Hello,

Our institute flies one small science satellite a year. We need the next one, together with the rail trolley on which it is tested. In orbit it measures charged particles with three instruments and films a sealed two-liquid experiment in two views, with room for an hour's recording. It works for three months, and must hear our commands even when a computer hangs.

The launcher allows 300 kg without our solar wings, which add up to 30 kg, with the centre of mass within 5 mm of the axis. Its clamp band takes a V flange 642 mm across with a 15° ramp and a 566 mm centring bore. Four release springs push on a 300 × 200 mm rectangle. The room above the separation face is 1.3 × 1.8 m up to 0.95 m, and 1.3 × 1.1 m from there to 1.2 m. Design for 8 g along the axis, 3 g across it and a first mode above 35 Hz.

About each axis the craft must take up 15 N·m·s from disturbances and still turn with 25 mN·m. It runs on 28 V, uses 200 W on average, passes 40 minutes in shadow and keeps its equipment between 0 and 40 °C. Our two wings give up to 400 W at 42 V in four sections. They must open through 90° in 5 to 15 s, and stay open.

The vacuum chamber's rails are 20 mm wide, 1,000 mm apart between centres and 502 mm above the floor. One person should roll craft and trolley over 2.5 m with 150 N, and meeting the end at 0.3 m/s must do no harm. At a 20 K difference the stand may draw 10 W from the craft. Our crane has an adjustable spreader with four M8 swivel rings.

We have €2 million for the hardware of one set. We assume the usual shop: electronics assembly, welding, machining, bonding and sheet work, with suppliers for castings, composites, extrusions, mouldings, printed parts and coatings.

Regards,
Project office

# The design

**What launch and hall ask**

With wings the craft may weigh 330 kg. Then 8 g gives 25.9 kN along the axis and 3 g gives 9.7 kN across it. With the centre of mass halfway up a 959 mm body, the side load puts 4.7 kN·m into the joint under its floor. On the ground, a 300 kg craft on a 134 kg trolley puts about 1,065 N on each of four wheels.

**A body with sloping shoulders**

A plain box as wide as our floor, 1,198 mm, breaks the 1.1 m limit above 0.95 m. A box that ends at 0.95 m leaves under 20 mm between the experiment's dome and the plugs of the particle telescopes hanging from the roof. So the walls stand 760 mm high, and 35° slopes lead to a roof at 959 mm. Above 0.95 m the craft is at most 0.96 m wide, test sensors included.

A deck 420 mm up separates platform from payload. Two partitions 410 mm apart join it to the floor.

**Stiff panels on a round ring**

Two 0.5 mm aluminium skins on a 19 mm honeycomb bend like a solid plate 10.4 mm thick, but weigh about 4 kg/m² instead of 28. At one craft a year this suits tool-free work: laser-cut skins, sawn edge bars and turned inserts, all 6061-T6, bonded on a flat table. Floor and deck are 40 mm thick. The floor has a denser core, 91 kg/m³ against 50, because the whole load passes through it.

The partitions carry that load to the ring. Its bolt circle passes under each of them 216 mm from the middle, so their M6 screws stand at 100, 180, 260 and 340 mm, inside and outside the ring. The ring has 24 M6 screws on a 596 mm circle. The worst takes 4 × 4.7 kN·m / (24 × 0.596 m) = 1.3 kN from tilting and 1.1 kN from 8 g in tension, or 119 MPa.

A rolled and welded ring would put a seam through the clamp flange. We machine a seamless one, with face, bore and V flange cut in one set-up.

**Three wheels for turning**

Gas jets would need a tank, valves and leak tests. Three equal flywheels, mutually square, need only power, and magnetic torquers unload them. A fourth, skewed wheel would survive one failure; the model has none.

Each stainless flywheel is 280 mm across. Its rim, 2.4 kg at 133 mm, gives 0.042 kg·m² and the web 0.014. At 3,000 rpm that stores 0.056 × 314 = 17.6 N·m·s. The motor sits on the shaft without gearing. At 15 N·m·s it needs 0.071 × 268 = 19.0 V against its own voltage and 3.5 V for 25 mN·m, so 22.5 V in all. The battery still gives 24.2 V at 1.1 V a cell. A matched pair of 7002 bearings carries the rotor, whose weight at 8 g is about 340 N.

**Two hundred watts in sun and shadow**

Forty minutes at 200 W take 133 Wh. Twenty-two nickel-cadmium cells of 1.2 V and 25 Ah hold 660 Wh, so each shadow uses a fifth. One row would be 572 mm long; two packs of eleven, on opposite sides, balance each other. Each wing section gives 100 W, or 2.4 A at 42 V, to its own regulator board. On a 28 V bus that is 3.6 A, but the model's boards stop at 3 A. Their limit must rise. At 32 V, 3.6 A would ask 115 W of the section, so the board must also yield when its input sags below 42 V.

Mirror tiles cover 0.325 m² on each of two radiators. At an emissivity of 0.8 both shed 200 W at about 14 °C, out of the sun. Heat pipes run under the units and along the edge bars to the radiators. Blankets cover most of the rest.

**Boards the budget can bear**

Radiation-hard chips would use up much of the money. For three months we take commercial types, lot-screened to 10 krad, with watchdogs and supplies that restart after a latch-up. Four boards in milled frames make a stack, and four studs tie it down.

Both receivers are fed through fuses that no processor can switch. Two cameras at 40 kB a second each fill 288 MB in an hour; the recorder has 384 MB.

Leads lie in bundles, tied at most 150 mm apart along the panels. The lead that links the two battery packs runs beside those to the bus, to keep their field off the magnetometer.

**Wings that open once**

A motor for a single movement is wasted. Each of four hinges has a spring of 2 mm wire, with 0.40 N·m/rad and 30° of preload when open. A vane damper of 2.5 N·m·s/rad sets the time: 2.5/0.40 × ln(120/30) = 8.7 s. Without it, all the springs' energy would reach the stops. A sprung pin locks the wing open.

**A trolley for the vacuum chamber**

Greased bearings would foul the chamber, so the wheels run on dry PTFE-lined bushes. With friction of 0.1, a 25 mm axle and an 80 mm tread, the bushes alone take 4,258 × 0.1 × 25/80 = 133 N. The frames of trolley and table are welded stainless tube, and four threaded posts level the table.

The craft stands on 28 phenolic pads, 11 mm high, and four M8 screws hold it down. Pads and screws conduct about 0.42 W/K, so 8.4 W at 20 K.

The track is of mild steel and stays in the hall. Base frame, sole, foot, post, rail and running strip add up: 100 + 30 + 72 + 190 + 100 + 10 = 502 mm. Sawn channel and flat bar, welded, need no tooling. A buffer at each rail end takes 25 J. At 0.3 m/s the trolley brings 19.5 J to a pair.

**Building and opening it**

Track and trolley come first. The panels are bonded, then ring, floor, partitions and platform units go together, followed by deck and payload. Most of the harness is tied while all four sides are open. Walls, roof, blankets and hinges follow. The crane's rings screw into four bushes on the gables, 1,078 × 540 mm apart. For service, radiators and sides come off once blanket, tape and hinges are out of the way. The gables come last, because the other walls are screwed to them.

A safe plug keeps the battery relay's closing coil and the wing release dead until the clamp band is tight.

**Check against the brief**

- One a year: met; no piece needs more tooling than a turned spinning former.
- Mass without wings: estimated 272 kg against 300 kg; to be added up piece by piece, and weighed.
- Centre of mass: estimated 2.2 mm off the axis; to be tested. Four trim weights correct it.
- Clamp flange, bore and spring positions: met, 642 mm with 15°, 566 mm, and 300 × 200 mm.
- Room: met without wings, 1.14 × 1.61 × 1.05 m with antennas against 1.3 × 1.8 × 1.2 m; we need your folded wings' sizes.
- 8 g and 3 g: ring screws at 119 MPa against a yield of 450 MPa in class A2-70, with preload and prying still to be worked out; bonds and panels are to be tested.
- First mode: estimated 36 Hz at 298 kg, to be tested. At the full 330 kg it would fall to about 34 Hz, so the mass must not grow. Before release a finite-element analysis must confirm the 1 Hz to spare, or the partitions be stiffened.
- Turning: 15 N·m·s with 25 mN·m takes 22.5 V of a low battery's 24.2 V; bearing drag and driver losses have to be added. Full speed with 30 mN·m needs 26.6 V, which a low battery lacks. A failed wheel costs an axis; whether you want a fourth is open.
- 28 V, 200 W and 40 minutes: met for the shadow by calculation. Recharging its 5 Ah with the 5.75 A that the load leaves of 4 × 3 A at 32 V takes 52 minutes of sun before losses; to be tested against the orbit.
- 0 to 40 °C: to be tested, once the open wings' heat on the radiators is worked out. At 0 °C the radiators still shed about 164 W, so an idle craft has little to spare.
- 400 W from the wings: missed; the four boards pass 4 × 3 A × 28 V = 336 W. With the higher limit they would pass 403 W, before their own losses. Their cooling has to be tested at 3.6 A.
- Wing opening: 8.7 s calculated; to be tested with the wings, hot and cold.
- Three instruments and an hour's recording: met, 80 minutes. Each camera sees its own cell; must both views show the same one?
- Three months: to be tested by screening each lot of chips.
- Commands with a hung computer: supply met; antenna coverage and the restart of a hung main computer to be tested.
- Chamber rails: width, spacing and height met; the joint missed. Once docked, the rail ends must be joined to the chamber's, because the load passes beyond our base frame. The model has no joint yet: its plates and bolts have to be worked out from the section of the chamber's rails, which we need from you.
- Travel: met, 2.75 m. At both ends the craft's middle stays 148 mm inside the base frame.
- Push: missed. Rolling resistance, at a lever arm of 0.5 mm, adds 4,258 × 0.5/40 = 53 N, so 186 N against 150 N. Dry-lubricated ball bearings must replace the bushes; to be tested.
- End stop: energy met; to be tested, because the wheel's flange meets the buffer 17 mm off its middle.
- Heat into the stand: 8.4 W through pads and screws; to be tested, with radiation and leads. The bare floor inside the ring adds about 1.4 W at an emissivity of 0.05, so taller pads must make room for the leads.
- Crane: threads met, four M8; strength to be tested, because the craft hangs on the gables' bonds. Gables and bushes must pass a proof load, with the margin usual for lifting points, before the first lift.
- €2 million: not costed; suppliers' quotes are needed. Commercial chips, three wheels and tool-free structure serve it.

design.py (build123d, millimetres) builds the pieces and their assembly, and ends with product, the parts list, where each made piece names the folder of its shop programs. Its other words: bodies: what moves as one, the first standing still; joins: how the copies of a body hold; joints: a tree, each at 0 in the pose drawn; stops: copies that meet at the end of a range; couples: gears, screws, belts and cables; followers: pushed along until they touch; springs: their two ends; cables: drawn only; order: each copy with the way it comes from, and how far; show: about six seconds of the product at work; yearly: how many are made in a year; spec: the ratings, loads, sizes and flows of such a product; drives: what moves each axis. Part 1 of 6:

FILE: design.py
"""Shijian-5 science satellite, without its wings, on its test ring and rail trolley."""

import math
from collections import defaultdict, namedtuple
from itertools import cycle, product as grid

from build123d import *


UP = (Align.CENTER, Align.CENTER, Align.MIN)
DOWN = (Align.CENTER, Align.CENTER, Align.MAX)
PITCH = {3: 0.5, 4: 0.7, 5: 0.8, 6: 1, 8: 1.25, 10: 1, 12: 1.75, 16: 2}
CLEARANCE = {3: 3.4, 4: 4.5, 5: 5.5, 6: 6.6, 8: 9, 12: 12.5}
DOWEL_GRIP = 0.02  # holes for pressed pins and keys are so much under size
Bore = namedtuple("Bore", "kind at along d depth blind pitch")


def holes(kind, d, depth, points, z=0, along=(0, 0, -1), blind=False, pitch=None):
    """Holes that are drilled, reamed, tapped or spot-faced ("flat") from these points."""
    return [Bore(kind, (*p, z)[:3], along, d, depth, blind, pitch or PITCH.get(d)) for p in points]


def both(*values):
    return sorted({side * v for v in values for side in (-1, 1)})


def corners(x, y):
    return list(grid(both(x), both(y)))


def circle(radius, count, start=0):
    turns = [math.radians(start + 360 * k / count) for k in range(count)]
    return [(radius * math.cos(t), radius * math.sin(t)) for t in turns]


def box_outline(half_x, y0, y1):
    return [(-half_x, y0), (half_x, y0), (half_x, y1), (-half_x, y1)]


def tan(degrees):
    return math.tan(math.radians(degrees))


# ---- Body. Heights count from the floor panel's underside.
HALF_X, HALF_Y, SHOULDER, TOP, SLOPE = 549, 599, 760, 959, 35  # over the skins
WALL, FLOOR, SKIN, BAR = 20, 40, 0.5, 12  # sandwich and edge bar thicknesses
HONEYCOMB, FLOOR_HONEYCOMB = 50, 91  # kg/m3; the floor's core takes the whole craft's load to the ring
RADIATOR_H, PARTITION_X = 440, 205
DECK_Z = RADIATOR_H - FLOOR / 2
IN_X, IN_Y, ROOF_Z = HALF_X - WALL, HALF_Y - WALL, TOP - WALL
SHOULDER_MITRE, RIDGE_MITRE = tan((90 - SLOPE) / 2), tan(SLOPE / 2)
HALF_ROOF = HALF_Y - (TOP - SHOULDER) / tan(SLOPE)
IN_SHOULDER, IN_ROOF = SHOULDER - WALL * SHOULDER_MITRE, HALF_ROOF - WALL * RIDGE_MITRE
SLOPE_W = math.hypot(IN_Y - IN_ROOF, ROOF_Z - IN_SHOULDER)
SEAM = 0.5  # gap between neighbouring panels


def gable_outline(inset, bottom=0):
    y, roof = HALF_Y - inset, HALF_ROOF - inset * RIDGE_MITRE
    shoulder, top = SHOULDER - inset * SHOULDER_MITRE, TOP - inset
    return [(-y, bottom), (y, bottom), (y, shoulder), (roof, top), (-roof, top), (-y, shoulder)]


# ---- Screw rows
EDGE_X = HALF_X - WALL / 2
RADIATOR_EDGE_Z = [FLOOR / 2 + 77 * k for k in range(6)]
RADIATOR_FOOT_X = both(40, 120, 200, 280, 360, 468, 521)
RADIATOR_COLUMN = [(-4 * (-1) ** k, 52 + 81 * k) for k in range(5)]  # stagger, height
RADIATOR_HEAD_X, SIDE_FOOT_X, CLEAT_X = both(80, 210, 330, 410), both(170, 440), both(0, 360)
SIDE_EDGE_Z, SLOPE_EDGE, ROOF_EDGE_Y = [520, 690], both(100), both(0, 220)
GABLE_ROW_Y, PARTITION_ROW_Y = both(160, 470), both(100, 180, 260, 340)  # the partitions are screwed down close to the ring, inside and outside it
CLEAT_L, CLEAT_LEG, CLEAT_HOLE = 1040, 30, 18
PLAIN_BUSH_D, STEPPED_BUSH_D, FITTING_D, DECK_BUSH_D, ANTENNA_BUSH_D, INSERT_THREAD = 8, 10, 12, 16, 16, 15  # holes in the skins
WALL_RECESS, DECK_RECESS = 5, 6.5  # counterbores of the stepped bushes
LOOM_D, LOOM_Y, LOOM_Z, RISER_X, GROMMET = 84, 380, 345, 362, 2  # harness openings
# Heat pipes run under the units and bend along the side bars; the radiators' pipes bend along the other face of the same bars
PIPE_W, PIPE_H, PIPE_BEND, PIPE_REACH, PIPE_Z = 12, WALL - 2 * SKIN, 36, 104, (29, 435)
PIPE_L, DECK_PIPE_L = PIPE_Z[1] - PIPE_Z[0], 2 * (IN_Y - BAR)
FLOOR_PIPE_X, DECK_PIPE_X, RADIATOR_PIPE_X = (both(91, middle, 412) for middle in (343, 312, 328))
VENTS, VENT_D, SCREEN_D = corners(468, 168), 90, 106  # 178 cm2 of open mesh in the floor vent 0.85 m3 during the ascent
# Steel bushes, screwed into the gables' roof bars, give a spreader's four M8 swivel rings a seat above blanket and tape
HOIST_Y, HOIST_D, HOIST_H, HOIST_SEAT_D, HOIST_SEAT_T, HOIST_FLATS, HOIST_WINDOW = both(270), 16, WALL + 6, 24, 4, 21, 18
HOIST_STUD, HOIST_RELIEF, HOIST_THREAD = 10, (8.4, 2), holes("tap", 8, 18, [(0, 0)], HOIST_H, blind=True)
HOIST_POINTS = list(grid(both(EDGE_X), HOIST_Y))

# ---- Adapter ring and separation
RING_R, RING_H, RING_WALL, RING_FLANGE = 318, 82, 7, 14
RING_IN, RING_LEAD_IN = 283, 1  # the bore centres the craft on the launcher's spigot
LIP_R, LIP_H, LIP_RAMP, GROOVE_R, GROOVE_TOP = 321, 9, 15, 313, 20 - RING_H  # V flange for a clamp band whose jaws open 30 degrees
RAMP_TOP, RING_STEP = LIP_H - RING_H + (LIP_R - GROOVE_R) * tan(LIP_RAMP), 2 * RING_FLANGE - RING_H
RING_BOLT_R = 298
RING_BOLTS, SWITCHES = circle(RING_BOLT_R, 24, 7.5), circle(295, 2, 45)
GUIDE_PINS = [RING_BOLTS[k] for k in (0, 6, 12, 17)]  # one stands out of step, so that the craft seats one way only
GUIDE_D, GUIDE_L, GUIDE_TAPER, GUIDE_TIP, GUIDE_HOLE, GUIDE_SINK = 10, 64, 24, 2, 10.5, 16  # they catch the craft 7 mm aside
GUIDE_SHANK_D, GUIDE_GRIP = 8, 0.03  # H7/s6, pressed into the test ring up to the shoulder
HOLD_DOWNS, HOLD_DOWN_L, ACCESS_D = circle(RING_BOLT_R, 4, 22.5), 40, 22  # screws from inside the test ring
RING_SECTION = [
    (RING_IN, RING_LEAD_IN - RING_H), (RING_IN + RING_LEAD_IN, -RING_H), (LIP_R, -RING_H), (LIP_R, LIP_H - RING_H),
    (GROOVE_R, RAMP_TOP), (GROOVE_R, GROOVE_TOP), (RING_R, GROOVE_TOP), (RING_R, 0), (RING_IN, 0), (RING_IN, -RING_FLANGE),
    (RING_R - RING_WALL, -RING_FLANGE), (RING_R - RING_WALL, RING_STEP), (GROOVE_R - RING_WALL, RING_STEP),
    (GROOVE_R - RING_WALL, RING_FLANGE - RING_H), (RING_IN, RING_FLANGE - RING_H)]
RING_TOP_HOLES = holes("tap", 6, RING_FLANGE, RING_BOLTS)
RING_FOOT_HOLES = (holes("drill", GUIDE_HOLE, RING_FLANGE, GUIDE_PINS, -RING_H, (0, 0, 1)) + holes("tap", 8, RING_FLANGE, HOLD_DOWNS, -RING_H, (0, 0, 1))
                   + holes("tap", 12, RING_FLANGE, SWITCHES, -RING_H, (0, 0, 1), pitch=1))
SWITCH_THREAD, SWITCH_HEX = 12, 6
SPRING_SEATS, SEAT_D, SEAT_T = corners(150, 100), 60, 3  # the launcher's separation springs bear here
UMBILICAL_AT, UMBILICAL_D, UMBILICAL_SCREWS = (0, -215), 30, [(x, 0) for x in both(32)]
HAND_HOLES, HAND_HOLE_D = [(0, y) for y in both(245)], 100  # in the table, one of them under the umbilical

# ---- Test ring, table, trolley and rails
PAD_D, PAD_H, PAD_SPIGOT, PADS = 24, 11, 10, circle(303, 24)
BORED_SPIGOT_D, BORED_SPIGOT_L, PAD_BORE = 16, 4, 10  # of the pads round the hold-downs
TEST_R, TEST_TOP_T, TEST_FOOT_T, DRUM_H = 388, 15, 18, 69
TEST_PLATE_T = 20  # top and foot before welding; they are then faced, flat and parallel within 0.05
TEST_TOP_IN, TEST_FOOT_IN = 280, 320
TEST_TOP = -RING_H - PAD_H
TABLE_Z = TEST_TOP - TEST_TOP_T - DRUM_H - TEST_FOOT_T
DRUM_R, DRUM_T, DRUM_SLOTS, DRUM_SLOT_W, DRUM_SLOT_Z = 372, 3, 108, 14, (13, 55)
DRUM_HOLE_D, DRUM_HOLE_Z = 4, (7.5, 62)  # a hole at each end of every other slat
LINER_R, LINER_T, STAY_D, STAYS = 356, 3, 12, circle(380, 4, 69)
TEST_BOLTS = circle(336, 8, 22.5)
RIM_PINS, RIM_PIN_D, RIM_PIN_L, RIM_PIN_PROUD = circle(362, 24, 7.5), 4, 20, 7  # the test leads are tied to them
TEST_TOP_HOLES = (holes("drill", PAD_SPIGOT, TEST_TOP_T, PADS, TEST_TOP_T) + holes("ream", GUIDE_SHANK_D, TEST_TOP_T, GUIDE_PINS, TEST_TOP_T)
                  + holes("ream", RIM_PIN_D - DOWEL_GRIP, TEST_TOP_T, RIM_PINS, TEST_TOP_T)
                  + holes("drill", CLEARANCE[8], TEST_TOP_T, HOLD_DOWNS, TEST_TOP_T) + holes("flat", BORED_SPIGOT_D, BORED_SPIGOT_L + 1, HOLD_DOWNS, TEST_TOP_T, blind=True))
TEST_FOOT_HOLES = holes("tap", 8, TEST_FOOT_T, TEST_BOLTS, TEST_FOOT_T)
EDGE_BREAK = 0.3  # sawn and milled edges that a hand meets are dressed
TABLE_X, TABLE_Y, TABLE_T, TUBE_W, TUBE_H, TUBE_WALL = 670, 710, 5, 40, 25, 3
BEAM_X, BEAM_W, BEAM_H, BEAM_L, BEAM_WALL, BEAM_R = 410, 80, 100, 1210, 4, 6
CROSS_Y, CROSS_W, CROSS_H = (-170, 330), 60, 60
TABLE_CROSS_Y = both(CROSS_Y[0], 420)
# The table's top is two black, ribbed plates, with a flat seat for the test ring
TOP_X, TOP_Y, RING_SEAT_R = TABLE_X - 4, TABLE_Y - 26, TEST_R + 3
FLUTE_W, FLUTE_DEEP, FLUTE_PITCH, FLUTE_BEVEL = 12, 5, 24, 3
FLUTE_X = range(BEAM_X % FLUTE_PITCH + FLUTE_PITCH, TOP_X, FLUTE_PITCH)
TOP_SCREW_X, TOP_SCREW_Y = (BEAM_X, TABLE_X - TUBE_W / 2), both(220, 640)
# It is levelled by four sleeves on studs, which a screw through its rail then locks; two jacks with brass nuts prop its middle
JACK_H, JACK_Y, INNER_JACK_X, JACK_THREAD = 143, (-500, 570), 285, 16
SLEEVE_D, SLEEVE_L, SLEEVE_DOME = 30, 110, 3
SLEEVE_HOLES = holes("tap", JACK_THREAD, 45, [(0, 0)], along=(0, 0, 1), blind=True) + holes("tap", 8, 20, [(0, 0)], SLEEVE_L, blind=True)
POST_STUD, JACK_STUD = (65, 45), (120, 65)  # length, thread
JACK_BASE_D, JACK_BASE_H, JACK_BORE, JACK_NUT_D, JACK_NUT_H = 42, 45, 18, 40, 14
JACK_NUT_HOLES = [h for x, y in circle(1, 4) for h in holes("flat", 6, 8, [(x * JACK_NUT_D / 2, y * JACK_NUT_D / 2, JACK_NUT_H / 2)], along=(-x, -y, 0), blind=True)]
TOP_HOLES = [h for d, points in (
    (CLEARANCE[5], [*grid(TOP_SCREW_X, TOP_SCREW_Y), *grid(FLUTE_X[:1], TABLE_CROSS_Y)]), (CLEARANCE[8], TEST_BOLTS + [*grid([BEAM_X], both(*JACK_Y))]),
    (ACCESS_D, HOLD_DOWNS)) for h in holes("drill", d, TABLE_T, points, TABLE_T) if h.at[0] > 0]
TABLE_SIDE_HOLES, TABLE_CROSS_HOLES = (holes("tap", 5, TUBE_WALL, grid(row, [0]), TUBE_H / 2) for row in (TOP_SCREW_Y, both(FLUTE_X[0])))
TABLE_RAIL_HOLES = TABLE_SIDE_HOLES + [h for d, depth in ((CLEARANCE[8], TUBE_H), (15, TUBE_WALL)) for h in holes("drill", d, depth, grid(JACK_Y, [0]), TUBE_H / 2)]
BEAM_TOP = TABLE_Z - TABLE_T - TUBE_H - JACK_H
AXLE_D, AXLE_Y, AXLE_Z = 25, 540, BEAM_TOP - BEAM_H / 2
TREAD_D, TREAD_W, FLANGE_D, FLANGE_W, HUB_D, HUB_L = 80, 38, 96, 8, 56, 27.5
BUSH_D, BUSH_L, BUSH_FLANGE_D, BUSH_WALL, BUSH_PLAY = 28, 21.5, 35, 1.5, 0.06  # PTFE-lined, ISO 3547
ROLLER_L, HUB_CAP_D, HUB_CAP_T, HUB_CAP_SCREWS = HUB_L + FLANGE_W + TREAD_W, 76, 3, circle(30, 4)
ROLLER_PLAY, END_WASHER_D, END_WASHER_T, RECESS_D, BORE_L = 0.5, 38, 5, 42, ROLLER_L - 16  # the axle ends in a recess under the hub cap
ROLLER_HOLES = holes("tap", 5, 9, HUB_CAP_SCREWS, ROLLER_L, blind=True)
AXLE_L = 2 * (BEAM_X + BEAM_W / 2 + BORE_L + 2 * (ROLLER_PLAY + BUSH_WALL))
AXLE_HOLES = [h for side in (-1, 1) for h in holes("tap", 8, 18, [(side * AXLE_L / 2, 0, 0)], along=(-side, 0, 0), blind=True)]
BEAM_HOLES = holes("drill", AXLE_D, BEAM_W, [(x, BEAM_W / 2, 0) for x in both(AXLE_Y)], along=(0, -1, 0))
# The track's places count from its middle, and its near half repeats the far one, half a turn round. Rolled sections are (height, flange, wall)
TRACK_Y, RAIL_X, RAIL_TOP, RAIL_L, RAIL = -815, 500, AXLE_Z - TREAD_D / 2, 4150, (100, 50, 6)
STRIP_W, STRIP_H = 20, 10
RAIL_Z = RAIL_TOP - STRIP_H - RAIL[0] / 2
# Each post is a short I-section, on two tees and a sole plate; webs and tapered flanges are welded up instead of rolled
LONG_POST_Y, SHORT_POST_Y, LONG_POST, SHORT_POST = both(1270), (-250, 310), 250, 125
POST_H, POST_WEB_T, POST_FLANGE, FLANGE_ROOT, FLANGE_TAPER, FLANGE_LAND = 190, 10, 90, 12, 10, 20
FOOT_H, FOOT_SPREAD, FOOT_SHIFT = 72, 92, 90
SOLE_X, SOLE_W, SOLE_T, LONG_SOLE, SHORT_SOLE = 435, 170, 30, 440, 210
GRID_X, GRID_Y, GRID_CHANNEL, GRID_ANGLE = 760, 1525, (100, 60, 5), (60, 60, 5)
STRINGER_X, TIE_Y, OUTRIGGER_Y = (230, 475), both(195, 770, 1075), both(330, 915)  # of their backs
STRINGER_L, COPE_PLAY = 2 * (GRID_Y - GRID_CHANNEL[1]), 0.5
TIE_L, OUTRIGGER_L = STRINGER_X[1] - STRINGER_X[0] - GRID_CHANNEL[2], GRID_X - GRID_ANGLE[2] - STRINGER_X[1] - GRID_CHANNEL[2]
COPE = (GRID_CHANNEL[1] - GRID_CHANNEL[2] + COPE_PLAY, GRID_CHANNEL[2] + COPE_PLAY)  # length and depth of the notch that passes under a flange
POST_TOP = RAIL_Z - RAIL[0] / 2
GRID_TOP = POST_TOP - POST_H - FOOT_H - SOLE_T
HEIGHT = GRID_CHANNEL[0] - GRID_TOP  # of the floor panel over the ground
# The chock parks the trolley. Two pins hold it in the rail's web, and it is drawn off sideways by hand
CHOCK_L, CHOCK_W, CHOCK_T, CHOCK_LEG, CHOCK_DROP, CHOCK_OFF = 44, 76, 17, 16, 30, 100
CHOCK_SIDE, CHOCK_PIN_D, CHOCK_PIN_L, CHOCK_PIN_IN, CHOCK_PIN_Z, CHOCK_PIN_Y = -RAIL[1] / 2 - 1, 8, 70, 11, -22, both(12)
CHOCK_Y = -AXLE_Y - math.sqrt((FLANGE_D / 2) ** 2 - (TREAD_D / 2 - CHOCK_T) ** 2) - CHOCK_L / 2
CHOCK_PILOTS, CHOCK_HOLES = (holes(kind, d, depth, [(CHOCK_SIDE, y, CHOCK_PIN_Z) for y in CHOCK_PIN_Y], along=(-1, 0, 0), blind=True)
                             for kind, d, depth in (("flat", CHOCK_PIN_D - 0.2, CHOCK_PIN_IN + 1), ("ream", CHOCK_PIN_D - DOWEL_GRIP, CHOCK_PIN_IN)))
RAIL_HOLES = holes("drill", CHOCK_PIN_D + 0.3, RAIL[2], [(0, TRACK_Y - CHOCK_Y + y, RAIL_TOP + CHOCK_PIN_Z - RAIL_Z) for y in CHOCK_PIN_Y], along=(1, 0, 0))
# Stop blocks on the very ends of the rails; they are unscrewed when the track is docked to the test chamber's
STOP, STOP_SCREWS, STOP_SEAT = (60, STRIP_W, 60), [(x, 0) for x in (-4, 18)], 51  # x points off the rail's end
BUFFER_D, BUFFER_L, BUFFER_STUD = 40, 50, 10  # a cellular buffer on each meets the wheel at the axle's height
BUFFER_SEAT = (-STOP[0] / 2, 0, TREAD_D / 2)
BUFFER_HOLE = holes("tap", 8, BUFFER_STUD + 2, [BUFFER_SEAT], along=(1, 0, 0), blind=True)
STOP_HOLES = holes("drill", CLEARANCE[8], STOP[2], STOP_SCREWS, STOP[2]) + holes("flat", 14, STOP[2] - STOP_SEAT, STOP_SCREWS, STOP[2], blind=True)
STOP_Y = both((RAIL_L - STOP[0]) / 2)
STRIP_HOLES = holes("tap", 8, STRIP_H, [(y, 0) for x, _ in STOP_SCREWS for y in both(STOP_Y[1] + x)], STRIP_H / 2)
TRAVEL = [round(TRACK_Y + y, 2) for y in both(RAIL_L / 2 - STOP[0] - BUFFER_L - FLANGE_D / 2 - AXLE_Y)]

# ---- Blankets, mirrors and outer fittings
QUILT = "fabric"  # multilayer insulation sold by the roll: 15 perforated, aluminised polyimide films stitched between nets, 0.45 kg/m2, as one layer
BLANKET, FILM, ADHESIVE, EDGE_TAPE, SEAM_TAPE = 1, 0.2, 0.15, 32, 20
GABLE_TAPE_Z, GABLE_SEAM, GABLE_HEM, SIDE_TAPE_Z = 470, 50, 552, (RADIATOR_H + 11, 502)
TAPE_TAB, TAPE_TABS = (10, 18), [(x, 230) for x in (-415, -305, -160, -80, 345, 425, 505)]  # along the meters' leads
CROSS_TABS, EDGE_LEAD_X = [(-448, 205), (-448, 128), (62, 62)], 528  # across the upright leads
EDGE_TABS = [(-535, z) for z in (73, 202, 295, 387)] + [(535, z) for z in (80, 153)] + [(-446, 13)]  # beside the mirrors
TILE, TILE_GAP, TILE_T, TILE_Z, TILE_ROWS, FIELD_EDGE = 40, 1, 0.6, 44, 9, 525
TILE_X = both(*range(0, 161, TILE), *range(FIELD_EDGE - TILE // 2, 260, -TILE))
HALF_TILE_X = FIELD_EDGE - 7.25 * TILE
GREY_PATCH, TAN_PATCH = (-276, 296, 64, 56), (-121, 94, 118, 100)  # x, z, width, height
METER_D, METER_H, METER_FOOT, SUN_D = 44, 20, 20, 34
RADIATOR_METERS, SIDE_METER, GABLE_METERS = [(-388, 262), (-19, 226), (348, 268)], (0, 627), [(u, 258) for u in both(272)]
SLOPE_METER, FLOOR_METERS, SIDE_SUN = (-20, 150), [(-440, -540), (190, -540)], (395, 535)
GABLE_PADS, GABLE_PAD = [(-400, 632), (400, 632), (0, 465), (0, 72)], (66, 70, 1)  # plain bright faces, in windows of the blanket
TARGET_AT, TARGET, WINDOW_TAPE = (-25, 570), (28, 28, 1), 6
WEIGHTS, WEIGHT, WEIGHT_SCREWS = [(-488, -442), (470, -528), (-488, 512), (470, 512)], (120, 45, 25), [(x, 0) for x in both(16)]
WEIGHT_HOLES = holes("drill", CLEARANCE[5], WEIGHT[2], WEIGHT_SCREWS, WEIGHT[2]) + holes("flat", 10, 6, WEIGHT_SCREWS, WEIGHT[2], blind=True)
HORIZON_AT, HORIZON_D, HORIZON_H, HORIZON_SCREWS = (-400, 345), 140, 80, [(x, 0) for x in both(80)]
SUN_HEAD_AT, SUN_HEAD_SCREWS = (-400, 50), [(x, 0) for x in both(34)]
# Both are wrapped in crumpled foil. Its girths are (z, y of the middle, half width, half length); its creases go so deep, in turn
HORIZON_WRAP = [(3, 0, 56, 56), (15, 0, 68, 68), (40, 0, 73, 75), (62, 0, 74, 77), (HORIZON_H, 0, 72, 72)]
SUN_HEAD_WRAP = [(3, 0, 17, 22), (20, 0, 25, 29), (36, 2, 28, 46), (50, -6, 27, 44), (62, -22, 13, 18)]
CREASES = (0, 6, 1, 3, 7, 0, 4, 1, 6, 2, 0, 5, 2)
LEAD_HOLES, LEAD_D = [(-310, 170), (120, -225)], 16
GABLE_VENT = (-22, 830)  # lets the test lead out
STUB_D, STUB_L, ROUND_PLUG_D, ROUND_PLUG_L, STUB_NECK, SENSOR_STUB_Z = 8, 6, 11, 20, 2, 14  # small round connectors, which pass the grommets
WING_SOCKETS, TIE_DOWNS = [(-260, -535), (260, 535)], [(x, 640) for x in both(405)]  # in the floor, and under the sides' blankets
ARMING_AT, SOCKET_DEEP, SAFE_PLUG = (248, 430), 15, (32, 25)  # in the floor, outside the ring
CONE_AT, CONE_D, CONE_L, CONE_STRAIGHT, CONE_TIP_D, CONE_FOOT_D, CONE_FOOT = (140, 53), 44, 206, 120, 16, 60, 4
ROD_AT, ROD_D, ROD_L = (0, 695), 30, 208
CONE_RIBS, ROD_RIBS, RIB_W, RIB_DEEP = range(16, 200, 12), range(20, 200, 16), 2, 1
CONE_METER, ROD_METER = 110, 141  # from the skin
RADOME_BORE, RADOME_DEEP, SPIGOT_L, SHANK_L, COAX_BORE = 24, 150, 30, 32, 6.5
# Quadrifilar helices on a former, clear of the radome; each arm is 3/4 wave at 2.2 GHz, and shorter in the cone's thicker wall
HELIX_R, HELIX_WIRE, HELIX_PITCH, HELIX_ARMS, ROD_HELIX_H, CONE_HELIX_H = 7, 1.6, 120, 4, 87, 84.5
NETWORK_D, NETWORK_T, TERMINAL_BOSS, SMA_D, SMA_PLUG_D, SMA_PLUG_L = 22, 6, 3, 6.3, 9, 16
HELIX_Z, FORMER_Z = SPIGOT_L + NETWORK_T + 0.5, SPIGOT_L + NETWORK_T + TERMINAL_BOSS
FORMER_D, FORMER_CORE, FORMER_FOOT, FORMER_RIB, FORMER_RIBS = RADOME_BORE - 0.4, 6, 11, 3, [19 + k * HELIX_PITCH / HELIX_ARMS for k in range(3)]
NOTCH_W, NOTCH_R = 3, HELIX_R - HELIX_WIRE / 2

# Slack folds of the blankets, each from one end to the other, in the plane of its panel
UPPER_GABLE_FOLDS = [
    (90, 810, 220, 600), (80, 660, 170, 510), (220, 840, 260, 580), (280, 850, 330, 670), (200, 915, 225, 845),
    (150, 915, 95, 850), (195, 830, 170, 730), (190, 590, 260, 500), (355, 590, 310, 510), (420, 585, 540, 530),
    (445, 640, 545, 590), (385, 580, 440, 495), (400, 680, 385, 770), (325, 880, 365, 790), (415, 800, 480, 700),
    (110, 845, 155, 715), (500, 740, 535, 620), (-270, 830, -210, 710), (-250, 700, -275, 500), (-320, 880, -345, 740),
    (-425, 810, -420, 680), (-365, 830, -395, 675), (-135, 850, -90, 590), (-70, 810, -150, 500), (-230, 905, -100, 850),
    (-190, 830, -170, 720), (-335, 630, -340, 500), (-410, 585, -415, 490), (-505, 730, -515, 495), (-12, 815, 5, 620)]
LOWER_GABLE_FOLDS = [
    (120, 445, 85, 330), (165, 450, 140, 320), (220, 450, 200, 330), (280, 450, 260, 315), (335, 450, 310, 330),
    (390, 450, 360, 345), (445, 450, 410, 360), (85, 320, 80, 45), (300, 275, 470, 345), (305, 240, 455, 290),
    (105, 175, 235, 245), (450, 235, 280, 105), (465, 230, 400, 55), (480, 245, 530, 90), (430, 240, 225, 160),
    (495, 310, 535, 445), (210, 135, 195, 40), (115, 80, 330, 45), (-520, 330, -455, 215), (-510, 210, -425, 140),
    (-105, 445, -120, 300), (-200, 135, -35, 195), (-175, 220, -45, 275), (-235, 445, -270, 310), (-330, 260, -335, 130),
    (-425, 445, -450, 295), (-200, 42, -60, 100), (-480, 115, -330, 45), (-335, 440, -345, 300), (-20, 420, -5, 305)]
SIDE_FOLDS = [
    (-180, 715, -445, 580), (-165, 700, -410, 535), (-120, 700, -335, 530), (-60, 710, -275, 530), (-40, 680, -200, 528),
    (-85, 630, -145, 525), (-25, 605, -55, 522), (38, 665, 52, 525), (52, 675, 130, 528), (62, 685, 215, 535),
    (85, 692, 345, 550), (150, 705, 395, 600), (310, 725, 465, 555), (400, 720, 495, 600), (-435, 745, -455, 640),
    (-325, 748, -355, 660), (-290, 735, -70, 738), (-498, 650, -478, 525), (60, 735, 290, 742)]
SLOPE_FOLDS = [
    (-500, 300, -250, 40), (-420, 310, -170, 90), (-300, 315, -70, 170), (-490, 170, -330, 20), (-200, 110, -20, 20),
    (-180, 315, -45, 200), (10, 130, 150, 15), (20, 190, 260, 30), (0, 310, 340, 70), (130, 315, 430, 110),
    (280, 315, 495, 170), (330, 50, 500, 20), (-505, 80, -420, 10)]
ROOF_FOLDS = [
    (-480, 280, -60, 90), (-490, -90, -200, -280), (-280, -70, 60, -290), (40, 80, 470, 280), (70, -60, 300, -280),
    (400, -70, 490, -280), (-230, 290, 120, 200), (-500, 70, -410, 240)]

# ---- Wing root hinge: x along its pin, y up the wall, z out of it
# A wing's yoke has two arms, which pass either side of the antennas, and its panels are notched for them. Two cords tie the folded wing
# to the side wall, and thermal knives on the wing cut them. The lock pins serve only while no wing is fitted
# The turning leaf is a round-topped hood over the whole hinge
HINGE_X, LEAF_W, LEAF_Y, LEAF_Z, LEAF_CROWN, LEAF_R = 405, 38, (3, 85), (1.5, 31), 22, 10
HINGE_PIN_Y, HINGE_PIN_Z, LOCK_D, LOCK_Y, LOCK_L = 20, 18.5, 4, 61, 44
LEAF_HEEL = HINGE_PIN_Z - LEAF_Z[0]
HINGE_W, HINGE_TOP, HINGE_NOSE, HINGE_CORNER, HINGE_RELIEF, LEAF_PLAY = 30, 66, 10, 3.5, 1, 0.3  # the fixed leaf inside it
COIL_R, COIL_WIRE, COIL_PITCH, COIL_TURNS, COIL_LEGS, COIL_PRELOAD = 7, 2, 2.1, 9.25, (24, 17), 30
COIL_HALF = COIL_PITCH * COIL_TURNS / 2
FORK_W, FORK_Y, FORK_Z = 22.4, 50, 10  # the spring's room
# Folded, the hood lies on the fixed leaf with the lock pin's holes in line; open, its front wall meets the fixed leaf's underside
REST_Z, STOP_REACH, HOLLOW_STEP, HOLLOW_TOP = HINGE_PIN_Z + COIL_R + COIL_WIRE / 2, 9.5, 32, HINGE_TOP + 2
HINGE_FOOT = HINGE_PIN_Y - STOP_REACH
# The hinge's pin is a vane damper: its case is fast in one cheek of the hood, its rotor in the far fixed cheek. A wing opens in 9 s
DAMPER_HEAD_D, DAMPER_D, DAMPER_HUB_D, DAMPER_TIP_D, DAMPER_STEM, DAMPER_PLAY = 12, 11, 8, 7, (5, 24), 0.06
DAMPER_KNURL = 0.1  # the straight knurls of head and hub, drawn plain at their crests
LATCH_AT, LATCH_D, LATCH_TRAVEL, LATCH_L, LATCH_LIP, LATCH_COLLAR = (6, -12.5), 3, 2.5, 15, 2, 4  # from the pin
LATCH_SEAT = (HINGE_W / 2, HINGE_PIN_Y + LATCH_AT[0], HINGE_PIN_Z + LATCH_AT[1])
HINGE_LATCH_HOLE = holes("tap", 6, LATCH_L + 2, [LATCH_SEAT], along=(-1, 0, 0), blind=True)
LEAF_LATCH_HOLE = holes("drill", LATCH_D + 0.3, (LEAF_W - HINGE_W) / 2, [(LEAF_W / 2, HINGE_PIN_Y + LATCH_AT[1], HINGE_PIN_Z - LATCH_AT[0])], along=(-1, 0, 0))
HINGE_SCREWS, HINGE_SCREW_Z = [(4.5, 17), (-4.5, 34)], 5  # under the spring
HINGE_FACE_HOLES = (holes("drill", CLEARANCE[4], FORK_Z, HINGE_SCREWS, FORK_Z)
                    + holes("flat", 8, FORK_Z - HINGE_SCREW_Z, HINGE_SCREWS, FORK_Z, blind=True))
HINGE_LEG_HOLE = holes("drill", COIL_WIRE + 0.2, FORK_Z, [(COIL_HALF, HINGE_PIN_Y - COIL_R)], along=(0, 0, 1))
LEAF_SIDE_HOLES, HINGE_SIDE_HOLES = (
    [h for d, depth in ((near, width / 4), (far, width)) for h in holes("ream", d, depth, [(-width / 2, HINGE_PIN_Y, HINGE_PIN_Z)], along=(1, 0, 0))]
    + holes("drill", LOCK_D + 0.1, width, [(width / 2, LOCK_Y, HINGE_PIN_Z)], along=(-1, 0, 0))
    for width, near, far in ((LEAF_W, DAMPER_HEAD_D, DAMPER_TIP_D), (HINGE_W, DAMPER_D, DAMPER_HUB_D)))
LEAF_YOKE_HOLES = holes("tap", 5, 12, [(LEAF_W / 2, 72, z) for z in (7, 20)], along=(-1, 0, 0), blind=True)  # for the wing's yoke

# ---- Momentum wheel, heights from the underside of its base
BASE_R, BASE_H, BASE_FLOOR, BASE_POCKET_R, BASE_FLAT, EAR_R = 168, 22, 6, 140, 166, 11
ISLAND_R, ISLAND_Z, LEAD_SLOT, BOSS_D, CUTTER_R = 50, 14, 12, 10, 6.5
WHEEL_MOUNTS, COVER_SCREWS, SPINDLE_SCREWS = circle(180, 4, 45), circle(160, 16, 11.25), circle(40, 4, 45)
DRIVER, DRIVER_X, DRIVER_SCREWS, BOARD_T, BOARD_CORNER = (60, 120), 92, corners(25, 40), 1.6, 4
PHASE_PLUG, HALL_PLUG, SUPPLY_PLUG = (-25, -9), (-25, 3), (24, -4)  # first pins, on the driver board
CORD, CORD_GROOVE, CORD_DEEP, WHEEL_ORING, FEED_Z = 2.5, 3.4, 2, 300, 13
WHEEL_BASE_HOLES = (holes("drill", CLEARANCE[5], BASE_H, WHEEL_MOUNTS, BASE_H) + holes("tap", 4, 12, COVER_SCREWS, BASE_H, blind=True)
                    + holes("tap", 4, 8, SPINDLE_SCREWS, ISLAND_Z, blind=True)
                    + holes("tap", 3, 8, [(DRIVER_X + x, y) for x, y in DRIVER_SCREWS], ISLAND_Z, blind=True))
FEED_BORE, FEED_PLAY, FEED_LEAD_IN, FEED_STUD, FEED_D, FEED_FLANGE, FEED_ELBOW, FEED_RISE = 10, 0.04, 0.8, 12, 16, 4, 14, 45
FEED_SCREWS, FEED_ORING, FEED_GROOVE, FEED_GROOVE_Z = [(0, y) for y in both(13)], (7.5, 1.5), (7.6, 2.1), -5  # the groove's root and width


def feed_port(x, z, depth):
    """A feedthrough's sealing bore and its two threads, in the face at x."""
    return (holes("ream", FEED_BORE, depth, [(x, 0, z)], along=(-1, 0, 0))
            + holes("tap", 3, 8, [(x, y, z) for _, y in FEED_SCREWS], along=(-1, 0, 0), blind=True))


WHEEL_FEED_PORT = feed_port(BASE_FLAT, FEED_Z, BASE_FLAT - BASE_POCKET_R + 1)
STATOR_D, STATOR_BORE, STATOR_STACK, STATOR_RIM, WINDING, STATOR_Z = 50, 35, 8, 1.6, 4, 18
ROTOR_D, ROTOR_BORE, ROTOR_L = 33.8, 26, 12
MOTOR_OHMS, MOTOR_AMPS = 10, 1.4  # between two leads, and the driver's limit; at 0.071 N m/A, 0.03 N m at 3000 rpm takes 26.6 V
BEARING_D, BEARING_BORE, BEARING_W, BEARING_Z, SPACER_L = 32, 15, 9, 36, 10  # size 7002
# The journal is ground line to line with the inner rings, which the nut clamps, so that the pair keeps its preload; the outer rings are bonded in
JOURNAL_D, BEARING_SEAT = BEARING_BORE, BEARING_D + 0.03
CLIP_D, CLIP_T, CLIP_GROOVE = 33.7, 1.2, 1.3  # DIN 472, 32
SPINDLE_D, SPINDLE_PILOT, SPINDLE_FLANGE_D, SPINDLE_FLANGE, SPINDLE_NECK_D, SPINDLE_LIP = 60, 3, 96, 6, 44, 2
BEARING_TOP = BEARING_Z + 2 * BEARING_W + SPACER_L
SPINDLE_HOLES = holes("drill", CLEARANCE[4], SPINDLE_FLANGE, SPINDLE_SCREWS, ISLAND_Z + SPINDLE_FLANGE)
FLYWHEEL_D, RIM_BORE, RIM_H, WEB_T, WEB_Z, FLYWHEEL_HUB_D, FLYWHEEL_HUB, HUB_BLEND = 280, 250, 24, 6, BEARING_TOP + SPACER_L, 36, 18, 6
WEB_HOLES, WEB_HOLE_D = circle(78, 6), 56
TRIM_HOLES = holes("drill", CLEARANCE[5], WEB_T, circle(110, 6, 30), WEB_Z + WEB_T)  # for balancing
KEY, KEY_L, KEY_SUNK, KEY_Z = 5, 12, 3, WEB_Z + 7  # DIN 6885 A
SHAFT_COLLAR_D, SHAFT_NECK_D, SHAFT_TOP = 29, 19.5, WEB_Z + FLYWHEEL_HUB + 8
Cup = namedtuple("Cup", "radius height wall crown corner flange bend")  # dished, to hold 1 bar against vacuum
COVER = Cup(143, 100, 2.5, 350, 20, 166, 3)
COVER_HOLES = holes("drill", CLEARANCE[4], COVER.wall, COVER_SCREWS, COVER.wall)
WHEEL_Z, BRACKET_Y, BRACKET, BRACKET_WINDOW, BRACKET_ROWS = 230, 206, (2 * PARTITION_X - WALL, 340, 12), 250, both(0, 140)
BRACKET_FOOT_X, BRACKET_FOOT_W = 140, 40
YAW_TURN = 20  # the connector stands clear of the partition
BRACKET_HOLES = holes("tap", 5, BRACKET[2], circle(180, 4, 45 + YAW_TURN), BRACKET[2]) + [
    h for side in (-1, 1) for h in holes("tap", 4, 12, [(side * BRACKET[0] / 2, y, BRACKET[2] / 2) for y in BRACKET_ROWS], along=(-side, 0, 0), blind=True)]

# ---- Electronics stack
FRAME, FRAME_WALL, FRAME_FLOOR, FRAME_LAND, FRAME_BOSS_Z, FRAME_NOTCH, LID_T, SLICES = (200, 260, 32), 5, 4, 18, 11, 44, 2, 4
TIE_SCREWS, BOARD, BOARD_SCREWS = corners(91, 121), (160, 244), list(grid(both(72), (-50, 90)))
SOCKET, SHELL, SHELL_H, PLUG_L = (39.2, 12.5, 12.74), (25.2, 8.4), 6, 40  # D-shell size A, IEC 60807-3; its flange lies flush with the frame's outside
SOCKET_FLANGE, SOCKET_BODY_W, SOCKET_EAR, LEDGE_W, LEDGE_R = 0.4, 26, 2.5, 8, 4.2
TONGUE_W, TONGUE_Y, TONGUE_R = 41, SOCKET_FLANGE - FRAME[1] / 2, 1.5  # the board reaches through the frame's notch to the socket's flange
SOCKET_SCREWS = [(x, TONGUE_Y + 9.12) for x in both(16.65)]  # through the socket's ears and the board, into two ledges of the frame
FRAME_HOLES = holes("drill", CLEARANCE[5], FRAME[2], TIE_SCREWS, FRAME[2]) + holes("tap", 3, 7.5, BOARD_SCREWS + SOCKET_SCREWS, FRAME_BOSS_Z, blind=True)
GAP_PAD, GAP_PAD_AT = (40, 40, 8), (-30, -66)  # as sold; a regulator board squeezes it onto its frame's floor, under the step-down stage
STACK_X, STACK_Y, STACK_H, STUD_L, STUD_IN = 380, 360, SLICES * FRAME[2] + LID_T, 150, 12

# ---- Battery pack
CELL, CELLS, TERMINAL_Y, TERMINAL_D, TERMINAL_SEAT, TERMINAL_H, LINK_W, LINK_T = (26, 104, 160), 11, 30, 6, 3, 12, 14, 1.5
LINK_HOLE, LUG_REACH, LUG_H = 6.4, 20, 22
END_W, END_H, END_FOOT, END_T, BATTERY_Y = 136, 150, 40, 10, 465
PACK_HALF = CELL[0] * CELLS / 2

PACK_HEATER, PACK_HEATER_Z = (280, 60, 1), 85  # on both sides of a pack, between the tie rods
TIE_RODS, TIE_ROD_L, BATTERY_SCREWS = list(grid(both(60), (40, 130))), 320, corners(PACK_HALF + 27, 35)
END_HOLES = (holes("drill", CLEARANCE[5], END_T, [(END_T, y, z) for y, z in TIE_RODS], along=(-1, 0, 0))
             + holes("drill", CLEARANCE[5], END_T, [(x - PACK_HALF, y) for x, y in BATTERY_SCREWS if x > 0], END_T))

# ---- Magnetic torquer
CORE_D, CORE_L, TORQUER_D, TORQUER_L, TORQUER_Z, BLOCK, BLOCK_X = 20, 440, 38, 380, 26, (20, 56, 44), 205
TORQUER_SCREWS = corners(BLOCK_X, 20)
BLOCK_HOLES = (holes("drill", CORE_D + 0.1, BLOCK[0], [(BLOCK[0] / 2, 0, TORQUER_Z)], along=(-1, 0, 0))
               + holes("drill", CLEARANCE[5], BLOCK[2], [(0, y) for x, y in TORQUER_SCREWS if x > 0], BLOCK[2]))

# ---- Bought units: body, and screws through a foot 5 thick
UNIT_FOOT = 5
RADIO, RADIO_SCREWS, COAX_AT, COAX_H = (130, 180, 110), corners(50, 99), [(40, 60), (40, -60)], 12
GYRO, GYRO_SCREWS = (170, 90, 120), corners(70, 54)
MAGNETOMETER, MAGNETOMETER_SCREWS = (80, 50, 45), [(0, y) for y in both(34)]
RELAY, RELAY_SCREWS, RELAY_POSTS = (50, 60, 45), [(0, y) for y in both(39)], [(0, y) for y in both(20)]
FUSE_BOX, FUSE_BOX_SCREWS, FUSE_BOX_POSTS = (50, 120, 35), [(0, y) for y in both(69)], [(0, y) for y in both(15, 45)]
THERMISTOR, PILOT_FUSE = (12, 8, 3), (30, 10, 10)

# ---- Particle telescope, z from the roof into the bay
TELESCOPE_X, SCOPE_D, SCOPE_L, SCOPE_BORE, SCOPE_FLOOR, SCOPE_FLANGE_D, SCOPE_FLANGE = both(0, 300), 76, 130, 56, 14, 120, 8
NOSE_D, NOSE_L, APERTURE, DETECTOR_T, DETECTORS, SCOPE_CAP_T = 40, 30, 20, 15, 3, 8
WINDOW_T, AMPLIFIER_T = 1, 20
SCOPE_VENT_D, SCOPE_VENT_Z = 2, 110  # the air behind the foil leaves through the detectors' mounts, along the stack and into the dark bay
CUSHION, CUSHION_GAP = (45, 3), 2.5  # an O-ring under the cap presses the stack together
SCOPE_SCREWS, SCOPE_CAP_SCREWS = circle(50, 4, 45), circle(33, 3)
SCOPE_HOLES = (holes("drill", CLEARANCE[5], SCOPE_FLANGE, SCOPE_SCREWS, along=(0, 0, 1)) + holes("tap", 4, 10, SCOPE_CAP_SCREWS, SCOPE_L, blind=True)
               + holes("drill", SCOPE_VENT_D, (SCOPE_D - SCOPE_BORE) / 2 + 1, [(-SCOPE_D / 2, 0, SCOPE_VENT_Z)], along=(1, 0, 0)))
DETECTOR_VENT = holes("drill", SCOPE_VENT_D, SCOPE_BORE / 2, [(0, 0, DETECTOR_T / 2)], along=(1, 0, 0))
SCOPE_CAP_HOLES = holes("drill", CLEARANCE[4], SCOPE_CAP_T, SCOPE_CAP_SCREWS, SCOPE_CAP_T) + holes("drill", ROUND_PLUG_D + 2, SCOPE_CAP_T, [(0, 0)], SCOPE_CAP_T)

# ---- Fluid experiment
LAB, LAB_T, LAB_SCREWS, LAB_ORING, WELL_X, WELL_D, WELL_DEEP, LAB_FEED_Z = 400, 20, corners(185, 185), 355, 150, 24, 16, 10
DOME, DOME_SCREWS = Cup(170, 215, 2.5, 350, 50, 196, 4), circle(188, 24, 7.5)
TEST_CELL, TEST_CELL_Y, TEST_CELL_ROOM, HEAT_PLATE_T, TEST_CELL_SCREWS = (120, 70, 50), 45, (70, 30), 20, corners(50, 25)
CAMERA, CAMERA_Y, CAMERA_SCREWS, LAMP, HEATER = (50, 44, 70), 128, [(x, 0) for x in both(34)], (100, 10, 70), (60, 30, 1)
CONTROLLER, CONTROLLER_X, CONTROLLER_SCREWS = (50, 60, 30), -125, [(0, y) for y in both(39)]
LAB_HOLES = (holes("drill", CLEARANCE[5], LAB_T, LAB_SCREWS, LAB_T) + holes("tap", 4, 12, DOME_SCREWS, LAB_T, blind=True)
             + holes("tap", 5, 13, [(x, y + v) for v in both(TEST_CELL_Y) for x, y in TEST_CELL_SCREWS], LAB_T, blind=True)
             + holes("tap", 5, 13, [(x, v) for v in both(CAMERA_Y) for x, _ in CAMERA_SCREWS] + [(CONTROLLER_X, y) for _, y in CONTROLLER_SCREWS], LAB_T, blind=True))
LAB_FEED_PORT = feed_port(LAB / 2, LAB_FEED_Z, LAB / 2 - WELL_X - WELL_D / 2 + 2)
DOME_HOLES = holes("drill", CLEARANCE[4], DOME.wall, DOME_SCREWS, DOME.wall)
HEAT_PLATE_HOLES = holes("drill", CLEARANCE[5], HEAT_PLATE_T, TEST_CELL_SCREWS, HEAT_PLATE_T)
TEST_CELL_HOLES = holes("drill", CLEARANCE[5], TEST_CELL[2], TEST_CELL_SCREWS, TEST_CELL[2])
CELL_SEAL, BELLOWS = (82, 42, 15), (30, 36)  # the O-ring's middle line: length, width, corner
PORT_L = 10  # thread of the fill screw and of the bellows that takes up the liquids' expansion
TEST_CELL_PORTS = [h for side in (-1, 1) for kind, d, depth in (("tap", 5, PORT_L + 2), ("drill", 3, (TEST_CELL[0] - TEST_CELL_ROOM[0]) / 2 + 1))
                   for h in holes(kind, d, depth, [(side * TEST_CELL[0] / 2, 0, TEST_CELL[2] / 2)], along=(-side, 0, 0), blind=kind == "tap")]

# ---- Harness mounts: flat bases and stand-off posts, each with a saddle that a cable tie draws the bundle onto
TIE_PITCH, TIE_BASE, TIE_BASE_H, TIE_POST_FOOT, TIE_POST_D, TIE_POST_H = 150, (20, 20, 1.5), 5, (30, 2), 10, 50  # the pitch is the widest allowed
SADDLE, SADDLE_SLOT, SADDLE_BAR = (12, 6, 3.5), 5, 1.2  # x along the bundle; the strap passes under the bar
STRAP_W, STRAP_T, STRAP_HEAD, TIE_BORES = 3.6, 1.2, (6.2, 6.4, 4.6), (2, 3, 4, 6, 8, 10, 12, 14, 16, 18)  # one tie, closed round bundles of these sizes
LEAD_BEND = 5  # radius, in diameters of the lead
# The runs are given along the tops of their saddles
FLOOR_RUN, LANE_Z, DECK_RUN, ROOF_RUN = FLOOR + TIE_BASE_H, DECK_Z - TIE_POST_H, DECK_Z + FLOOR + TIE_BASE_H, ROOF_Z - TIE_POST_H
INNER_RUN, OUTER_RUN, TRUNK_X = PARTITION_X - WALL / 2 - TIE_BASE_H, PARTITION_X + WALL / 2 + TIE_BASE_H, -PARTITION_X - WALL / 2 - TIE_POST_H
GABLE_RUN, SIDE_RUN, TRANSMITTER_RUN = IN_X - TIE_POST_H, IN_Y - TIE_POST_H, STACK_Y + RADIO[0] / 2 + TIE_BASE_H
DROP_Y, DROP_Z, FAN_X, FAN_Y = 240, 170, (296, 352), 130  # down the partitions, and over the floor to where the leads fan out to a stack's plugs
BRANCH_X, CONE_DROP, YAW_DROP, MIDDLE_RUN_X = 110, (540, 90), (300, 200), 30  # in the middle bay; a drop is its y, and the z of its foot
SOCKET_DROP, ARMING_RUN_Y, RADIO_SPUR = (520, 150), 460, (460, 20)
TRUNK_Z, TRUNK_PASS_Z, TRUNK_END_Y, LINK_X, LINK_Y = 250, 315, 50, 4 * CELL[0], BATTERY_Y - 8  # the batteries' pair
SWITCH_RUNS, SWITCH_PASS_Z = [[(180, 180), (225, 100), (225, -100), (165, -175)], [(-175, -175), (-20, -160), (60, -185)]], (-25, 70)  # clear of the spring seats
DECK_RUN_X, SPUR_END_X, TORQUER_SPUR_Y, SUN_SPUR_X, ROD_SPUR_X = 235, 65, -425, 420, 90
GABLE_SPUR_X, GABLE_RISER_Y, SCOPE_RUN_Y, ROOF_LOOP = 415, -205, -80, [(-GABLE_RUN, -30), (-455, 0)]
LAB_RUN, LAB_LEAD_Y = [(110, -93), (110, 0), (110, 93), (-120, 93)], -155  # round the cells under the dome; where the leads outside it come down
SERVICE_LOOP, HEATER_LEAD = 50, (120, 15, 20)  # a battery heater's leads: from its middle, up or down, and out


# ---- Panels. Each has z = 0 on its inner or lower face; a seat's z points out of the face on which it lies.
def seat(x, y, z=0, turn=0, under=False):
    return Location((x, y, z), (180 * under, 0, 0)) * Rot(0, 0, turn)


def pattern(place, points, z=0):
    return [place * Pos(x, y, z) for x, y in points]


def edge(x, y, thick, along, out):
    return Location(Plane((x, y, thick / 2), x_dir=(*along, 0), z_dir=(*out, 0)))


HALF_TURN = (Rot(0, 0, 0), Rot(0, 0, 180))
FLOOR_AT, DECK_AT, ROOF_AT = Pos(0, 0, 0), Pos(0, 0, DECK_Z), Pos(0, 0, ROOF_Z)
PARTITION_AT = [Location(Plane.YZ.offset(x - WALL / 2)) for x in both(PARTITION_X)]
GABLE_AT = [turn * Location(Plane((-IN_X, 0, 0), x_dir=(0, -1, 0), z_dir=(-1, 0, 0))) for turn in HALF_TURN]
SIDE_AT = [turn * Location(Plane.XZ.offset(IN_Y)) for turn in HALF_TURN]
SLOPE_AT = [turn * Location((0, -IN_Y, IN_SHOULDER), (SLOPE, 0, 0)) for turn in HALF_TURN]
OUTSIDE, ON_FLOOR, UNDERSIDE = Pos(0, 0, WALL), Pos(0, 0, FLOOR), seat(0, 0, under=True)

# Where the equipment stands on its panel
FLOOR_STACKS = {"regulator": seat(-STACK_X, STACK_Y, FLOOR), "distributor": seat(STACK_X, -STACK_Y, FLOOR, 180),
                "main computer": seat(-STACK_X, -STACK_Y, FLOOR, 180), "attitude computer": seat(STACK_X, STACK_Y, FLOOR)}
DECK_STACKS = {"payload computer": seat(-STACK_X, -STACK_Y, FLOOR, 180), "recorder": seat(STACK_X, STACK_Y, FLOOR)}
BATTERY_SEATS = [turn * seat(0, -BATTERY_Y, FLOOR) for turn in HALF_TURN]
TRANSPONDER_SEATS = [seat(-440, 0, FLOOR, 180), seat(440, 0, FLOOR)]
GYRO_SEAT, ROLL_SEAT, PITCH_SEAT = seat(0, -320, FLOOR), seat(0, 0, FLOOR, -90), seat(0, WHEEL_Z, WALL)
TRANSMITTER_SEAT, MAGNETOMETER_SEAT = seat(-RISER_X, STACK_Y, FLOOR, 90), seat(0, 500, FLOOR)
LAB_SEAT = seat(0, -110, FLOOR, 180)  # it balances the yaw wheel about the ring's axis
RELAY_SEAT, FUSE_BOX_SEAT, WING_SOCKET_SEATS = seat(-320, 40, FLOOR), seat(-250, 0, FLOOR), [seat(*p, FLOOR) for p in WING_SOCKETS]
ARMING_SEAT = seat(*ARMING_AT, FLOOR, 90)
DECK_TORQUER_SEAT, GABLE_TORQUER_SEAT = seat(0, -500, FLOOR), seat(0, 715, 0, 45, under=True)
TELESCOPE_SEATS = [seat(x, 0, under=True) for x in TELESCOPE_X]
WEIGHT_SEATS = [seat(*p, under=True) for p in WEIGHTS]
HORIZON_SEAT, SUN_HEAD_SEAT, UMBILICAL_SEAT = (seat(*p, under=True) for p in (HORIZON_AT, SUN_HEAD_AT, UMBILICAL_AT))

# Bonding. The skins are masked bare round each spool and along each bar, and silver-filled epoxy bridges them there. A braid crosses each
# joint between panels, from lug to lug; the two lugs point the same way, along the joint
EARTH_LUG, EARTH_BARREL, EARTH_RISE, BRAID_LOOP = (10, 5.3, 1), (4, 10, 20), 40, 120  # ring: outside, hole, thickness; barrel: diameter, from, to
TO_GABLE, TO_SIDE = seat(-503, -STACK_Y, FLOOR, -90), seat(-370, -525, FLOOR, 180)  # on floor and deck, and again half a turn round
TO_PARTITION, STAR_POINT = [seat(x + WALL / 2 + 26, -300, FLOOR, 90) for x in both(PARTITION_X)], seat(-240, -110, FLOOR, -90)
DECK_EARTHS = [turn * place for turn in HALF_TURN for place in (TO_GABLE, TO_SIDE)]
PARTITION_EARTH = seat(TO_PARTITION[0].position.Y, FLOOR + EARTH_RISE, WALL)
RADIATOR_EARTH, SIDE_EARTH = (seat(TO_SIDE.position.X, z + FLOOR + EARTH_RISE, 0, 180, under=True) for z in (0, DECK_Z))
SLOPE_EARTH, ROOF_EARTHS = seat(EARTH_RISE - IN_X, 120, 0, -90, under=True), [turn * seat(EARTH_RISE - IN_X, -60, 0, 90, under=True) for turn in HALF_TURN]
GABLE_EARTHS = ([seat(STACK_Y, z + FLOOR + EARTH_RISE, under=True) for z in (0, DECK_Z)]
                + [seat(455, 780, 0, SLOPE - 180, under=True), seat(-ROOF_EARTHS[0].position.Y, ROOF_Z - EARTH_RISE, under=True)])
CORD_LUG_AT = (EDGE_X, FLOOR / 2)  # the red cord's lug lies on bare skin, under the near radiator's corner screw
CORD_LUG = SIDE_AT[0] * seat(*CORD_LUG_AT, WALL, -90)

# Inserts and bushes are spools, bonded in between the skins as the panel is laid up
Fitting = namedtuple("Fitting", "d flange waist length holes")
POTTING, GLUE_LINE = 0.3, 0.1  # play for adhesive in a cut hole, and in a machined one
WALL_BORE, DECK_BORE = 5, 7  # wide enough for the scatter of bonded panels
SPOOL_FLANGE, CENTRE = 3, [(0, 0)]
PLAIN_BUSH = Fitting(PLAIN_BUSH_D - POTTING, 17, 11, WALL, holes("drill", WALL_BORE, WALL, CENTRE))
STEPPED_BUSH = PLAIN_BUSH._replace(d=STEPPED_BUSH_D - POTTING, flange=18, holes=PLAIN_BUSH.holes + holes("flat", 8, WALL_RECESS, CENTRE, blind=True))
GABLE_BUSH = STEPPED_BUSH._replace(flange=30)  # wide flanges, as the craft hangs on these when it is hoisted
DECK_BUSH = Fitting(DECK_BUSH_D - POTTING, 28, 16, FLOOR, holes("drill", DECK_BORE, FLOOR, CENTRE) + holes("flat", 11, DECK_RECESS, CENTRE, blind=True))
ANTENNA_BUSH = Fitting(ANTENNA_BUSH_D - POTTING, 22, 16, WALL, holes("drill", CLEARANCE[12], WALL, CENTRE))
WALL_INSERT = Fitting(FITTING_D - POTTING, 30, 12, WALL, holes("tap", 5, INSERT_THREAD, CENTRE, blind=True))
DECK_INSERT = WALL_INSERT._replace(flange=25, waist=14, length=FLOOR)
FITTINGS = {"Plain bush": PLAIN_BUSH, "Stepped bush": STEPPED_BUSH, "Gable bush": GABLE_BUSH, "Deck bush": DECK_BUSH,
            "Antenna bush": ANTENNA_BUSH, "Wall insert": WALL_INSERT, "Deck insert": DECK_INSERT}
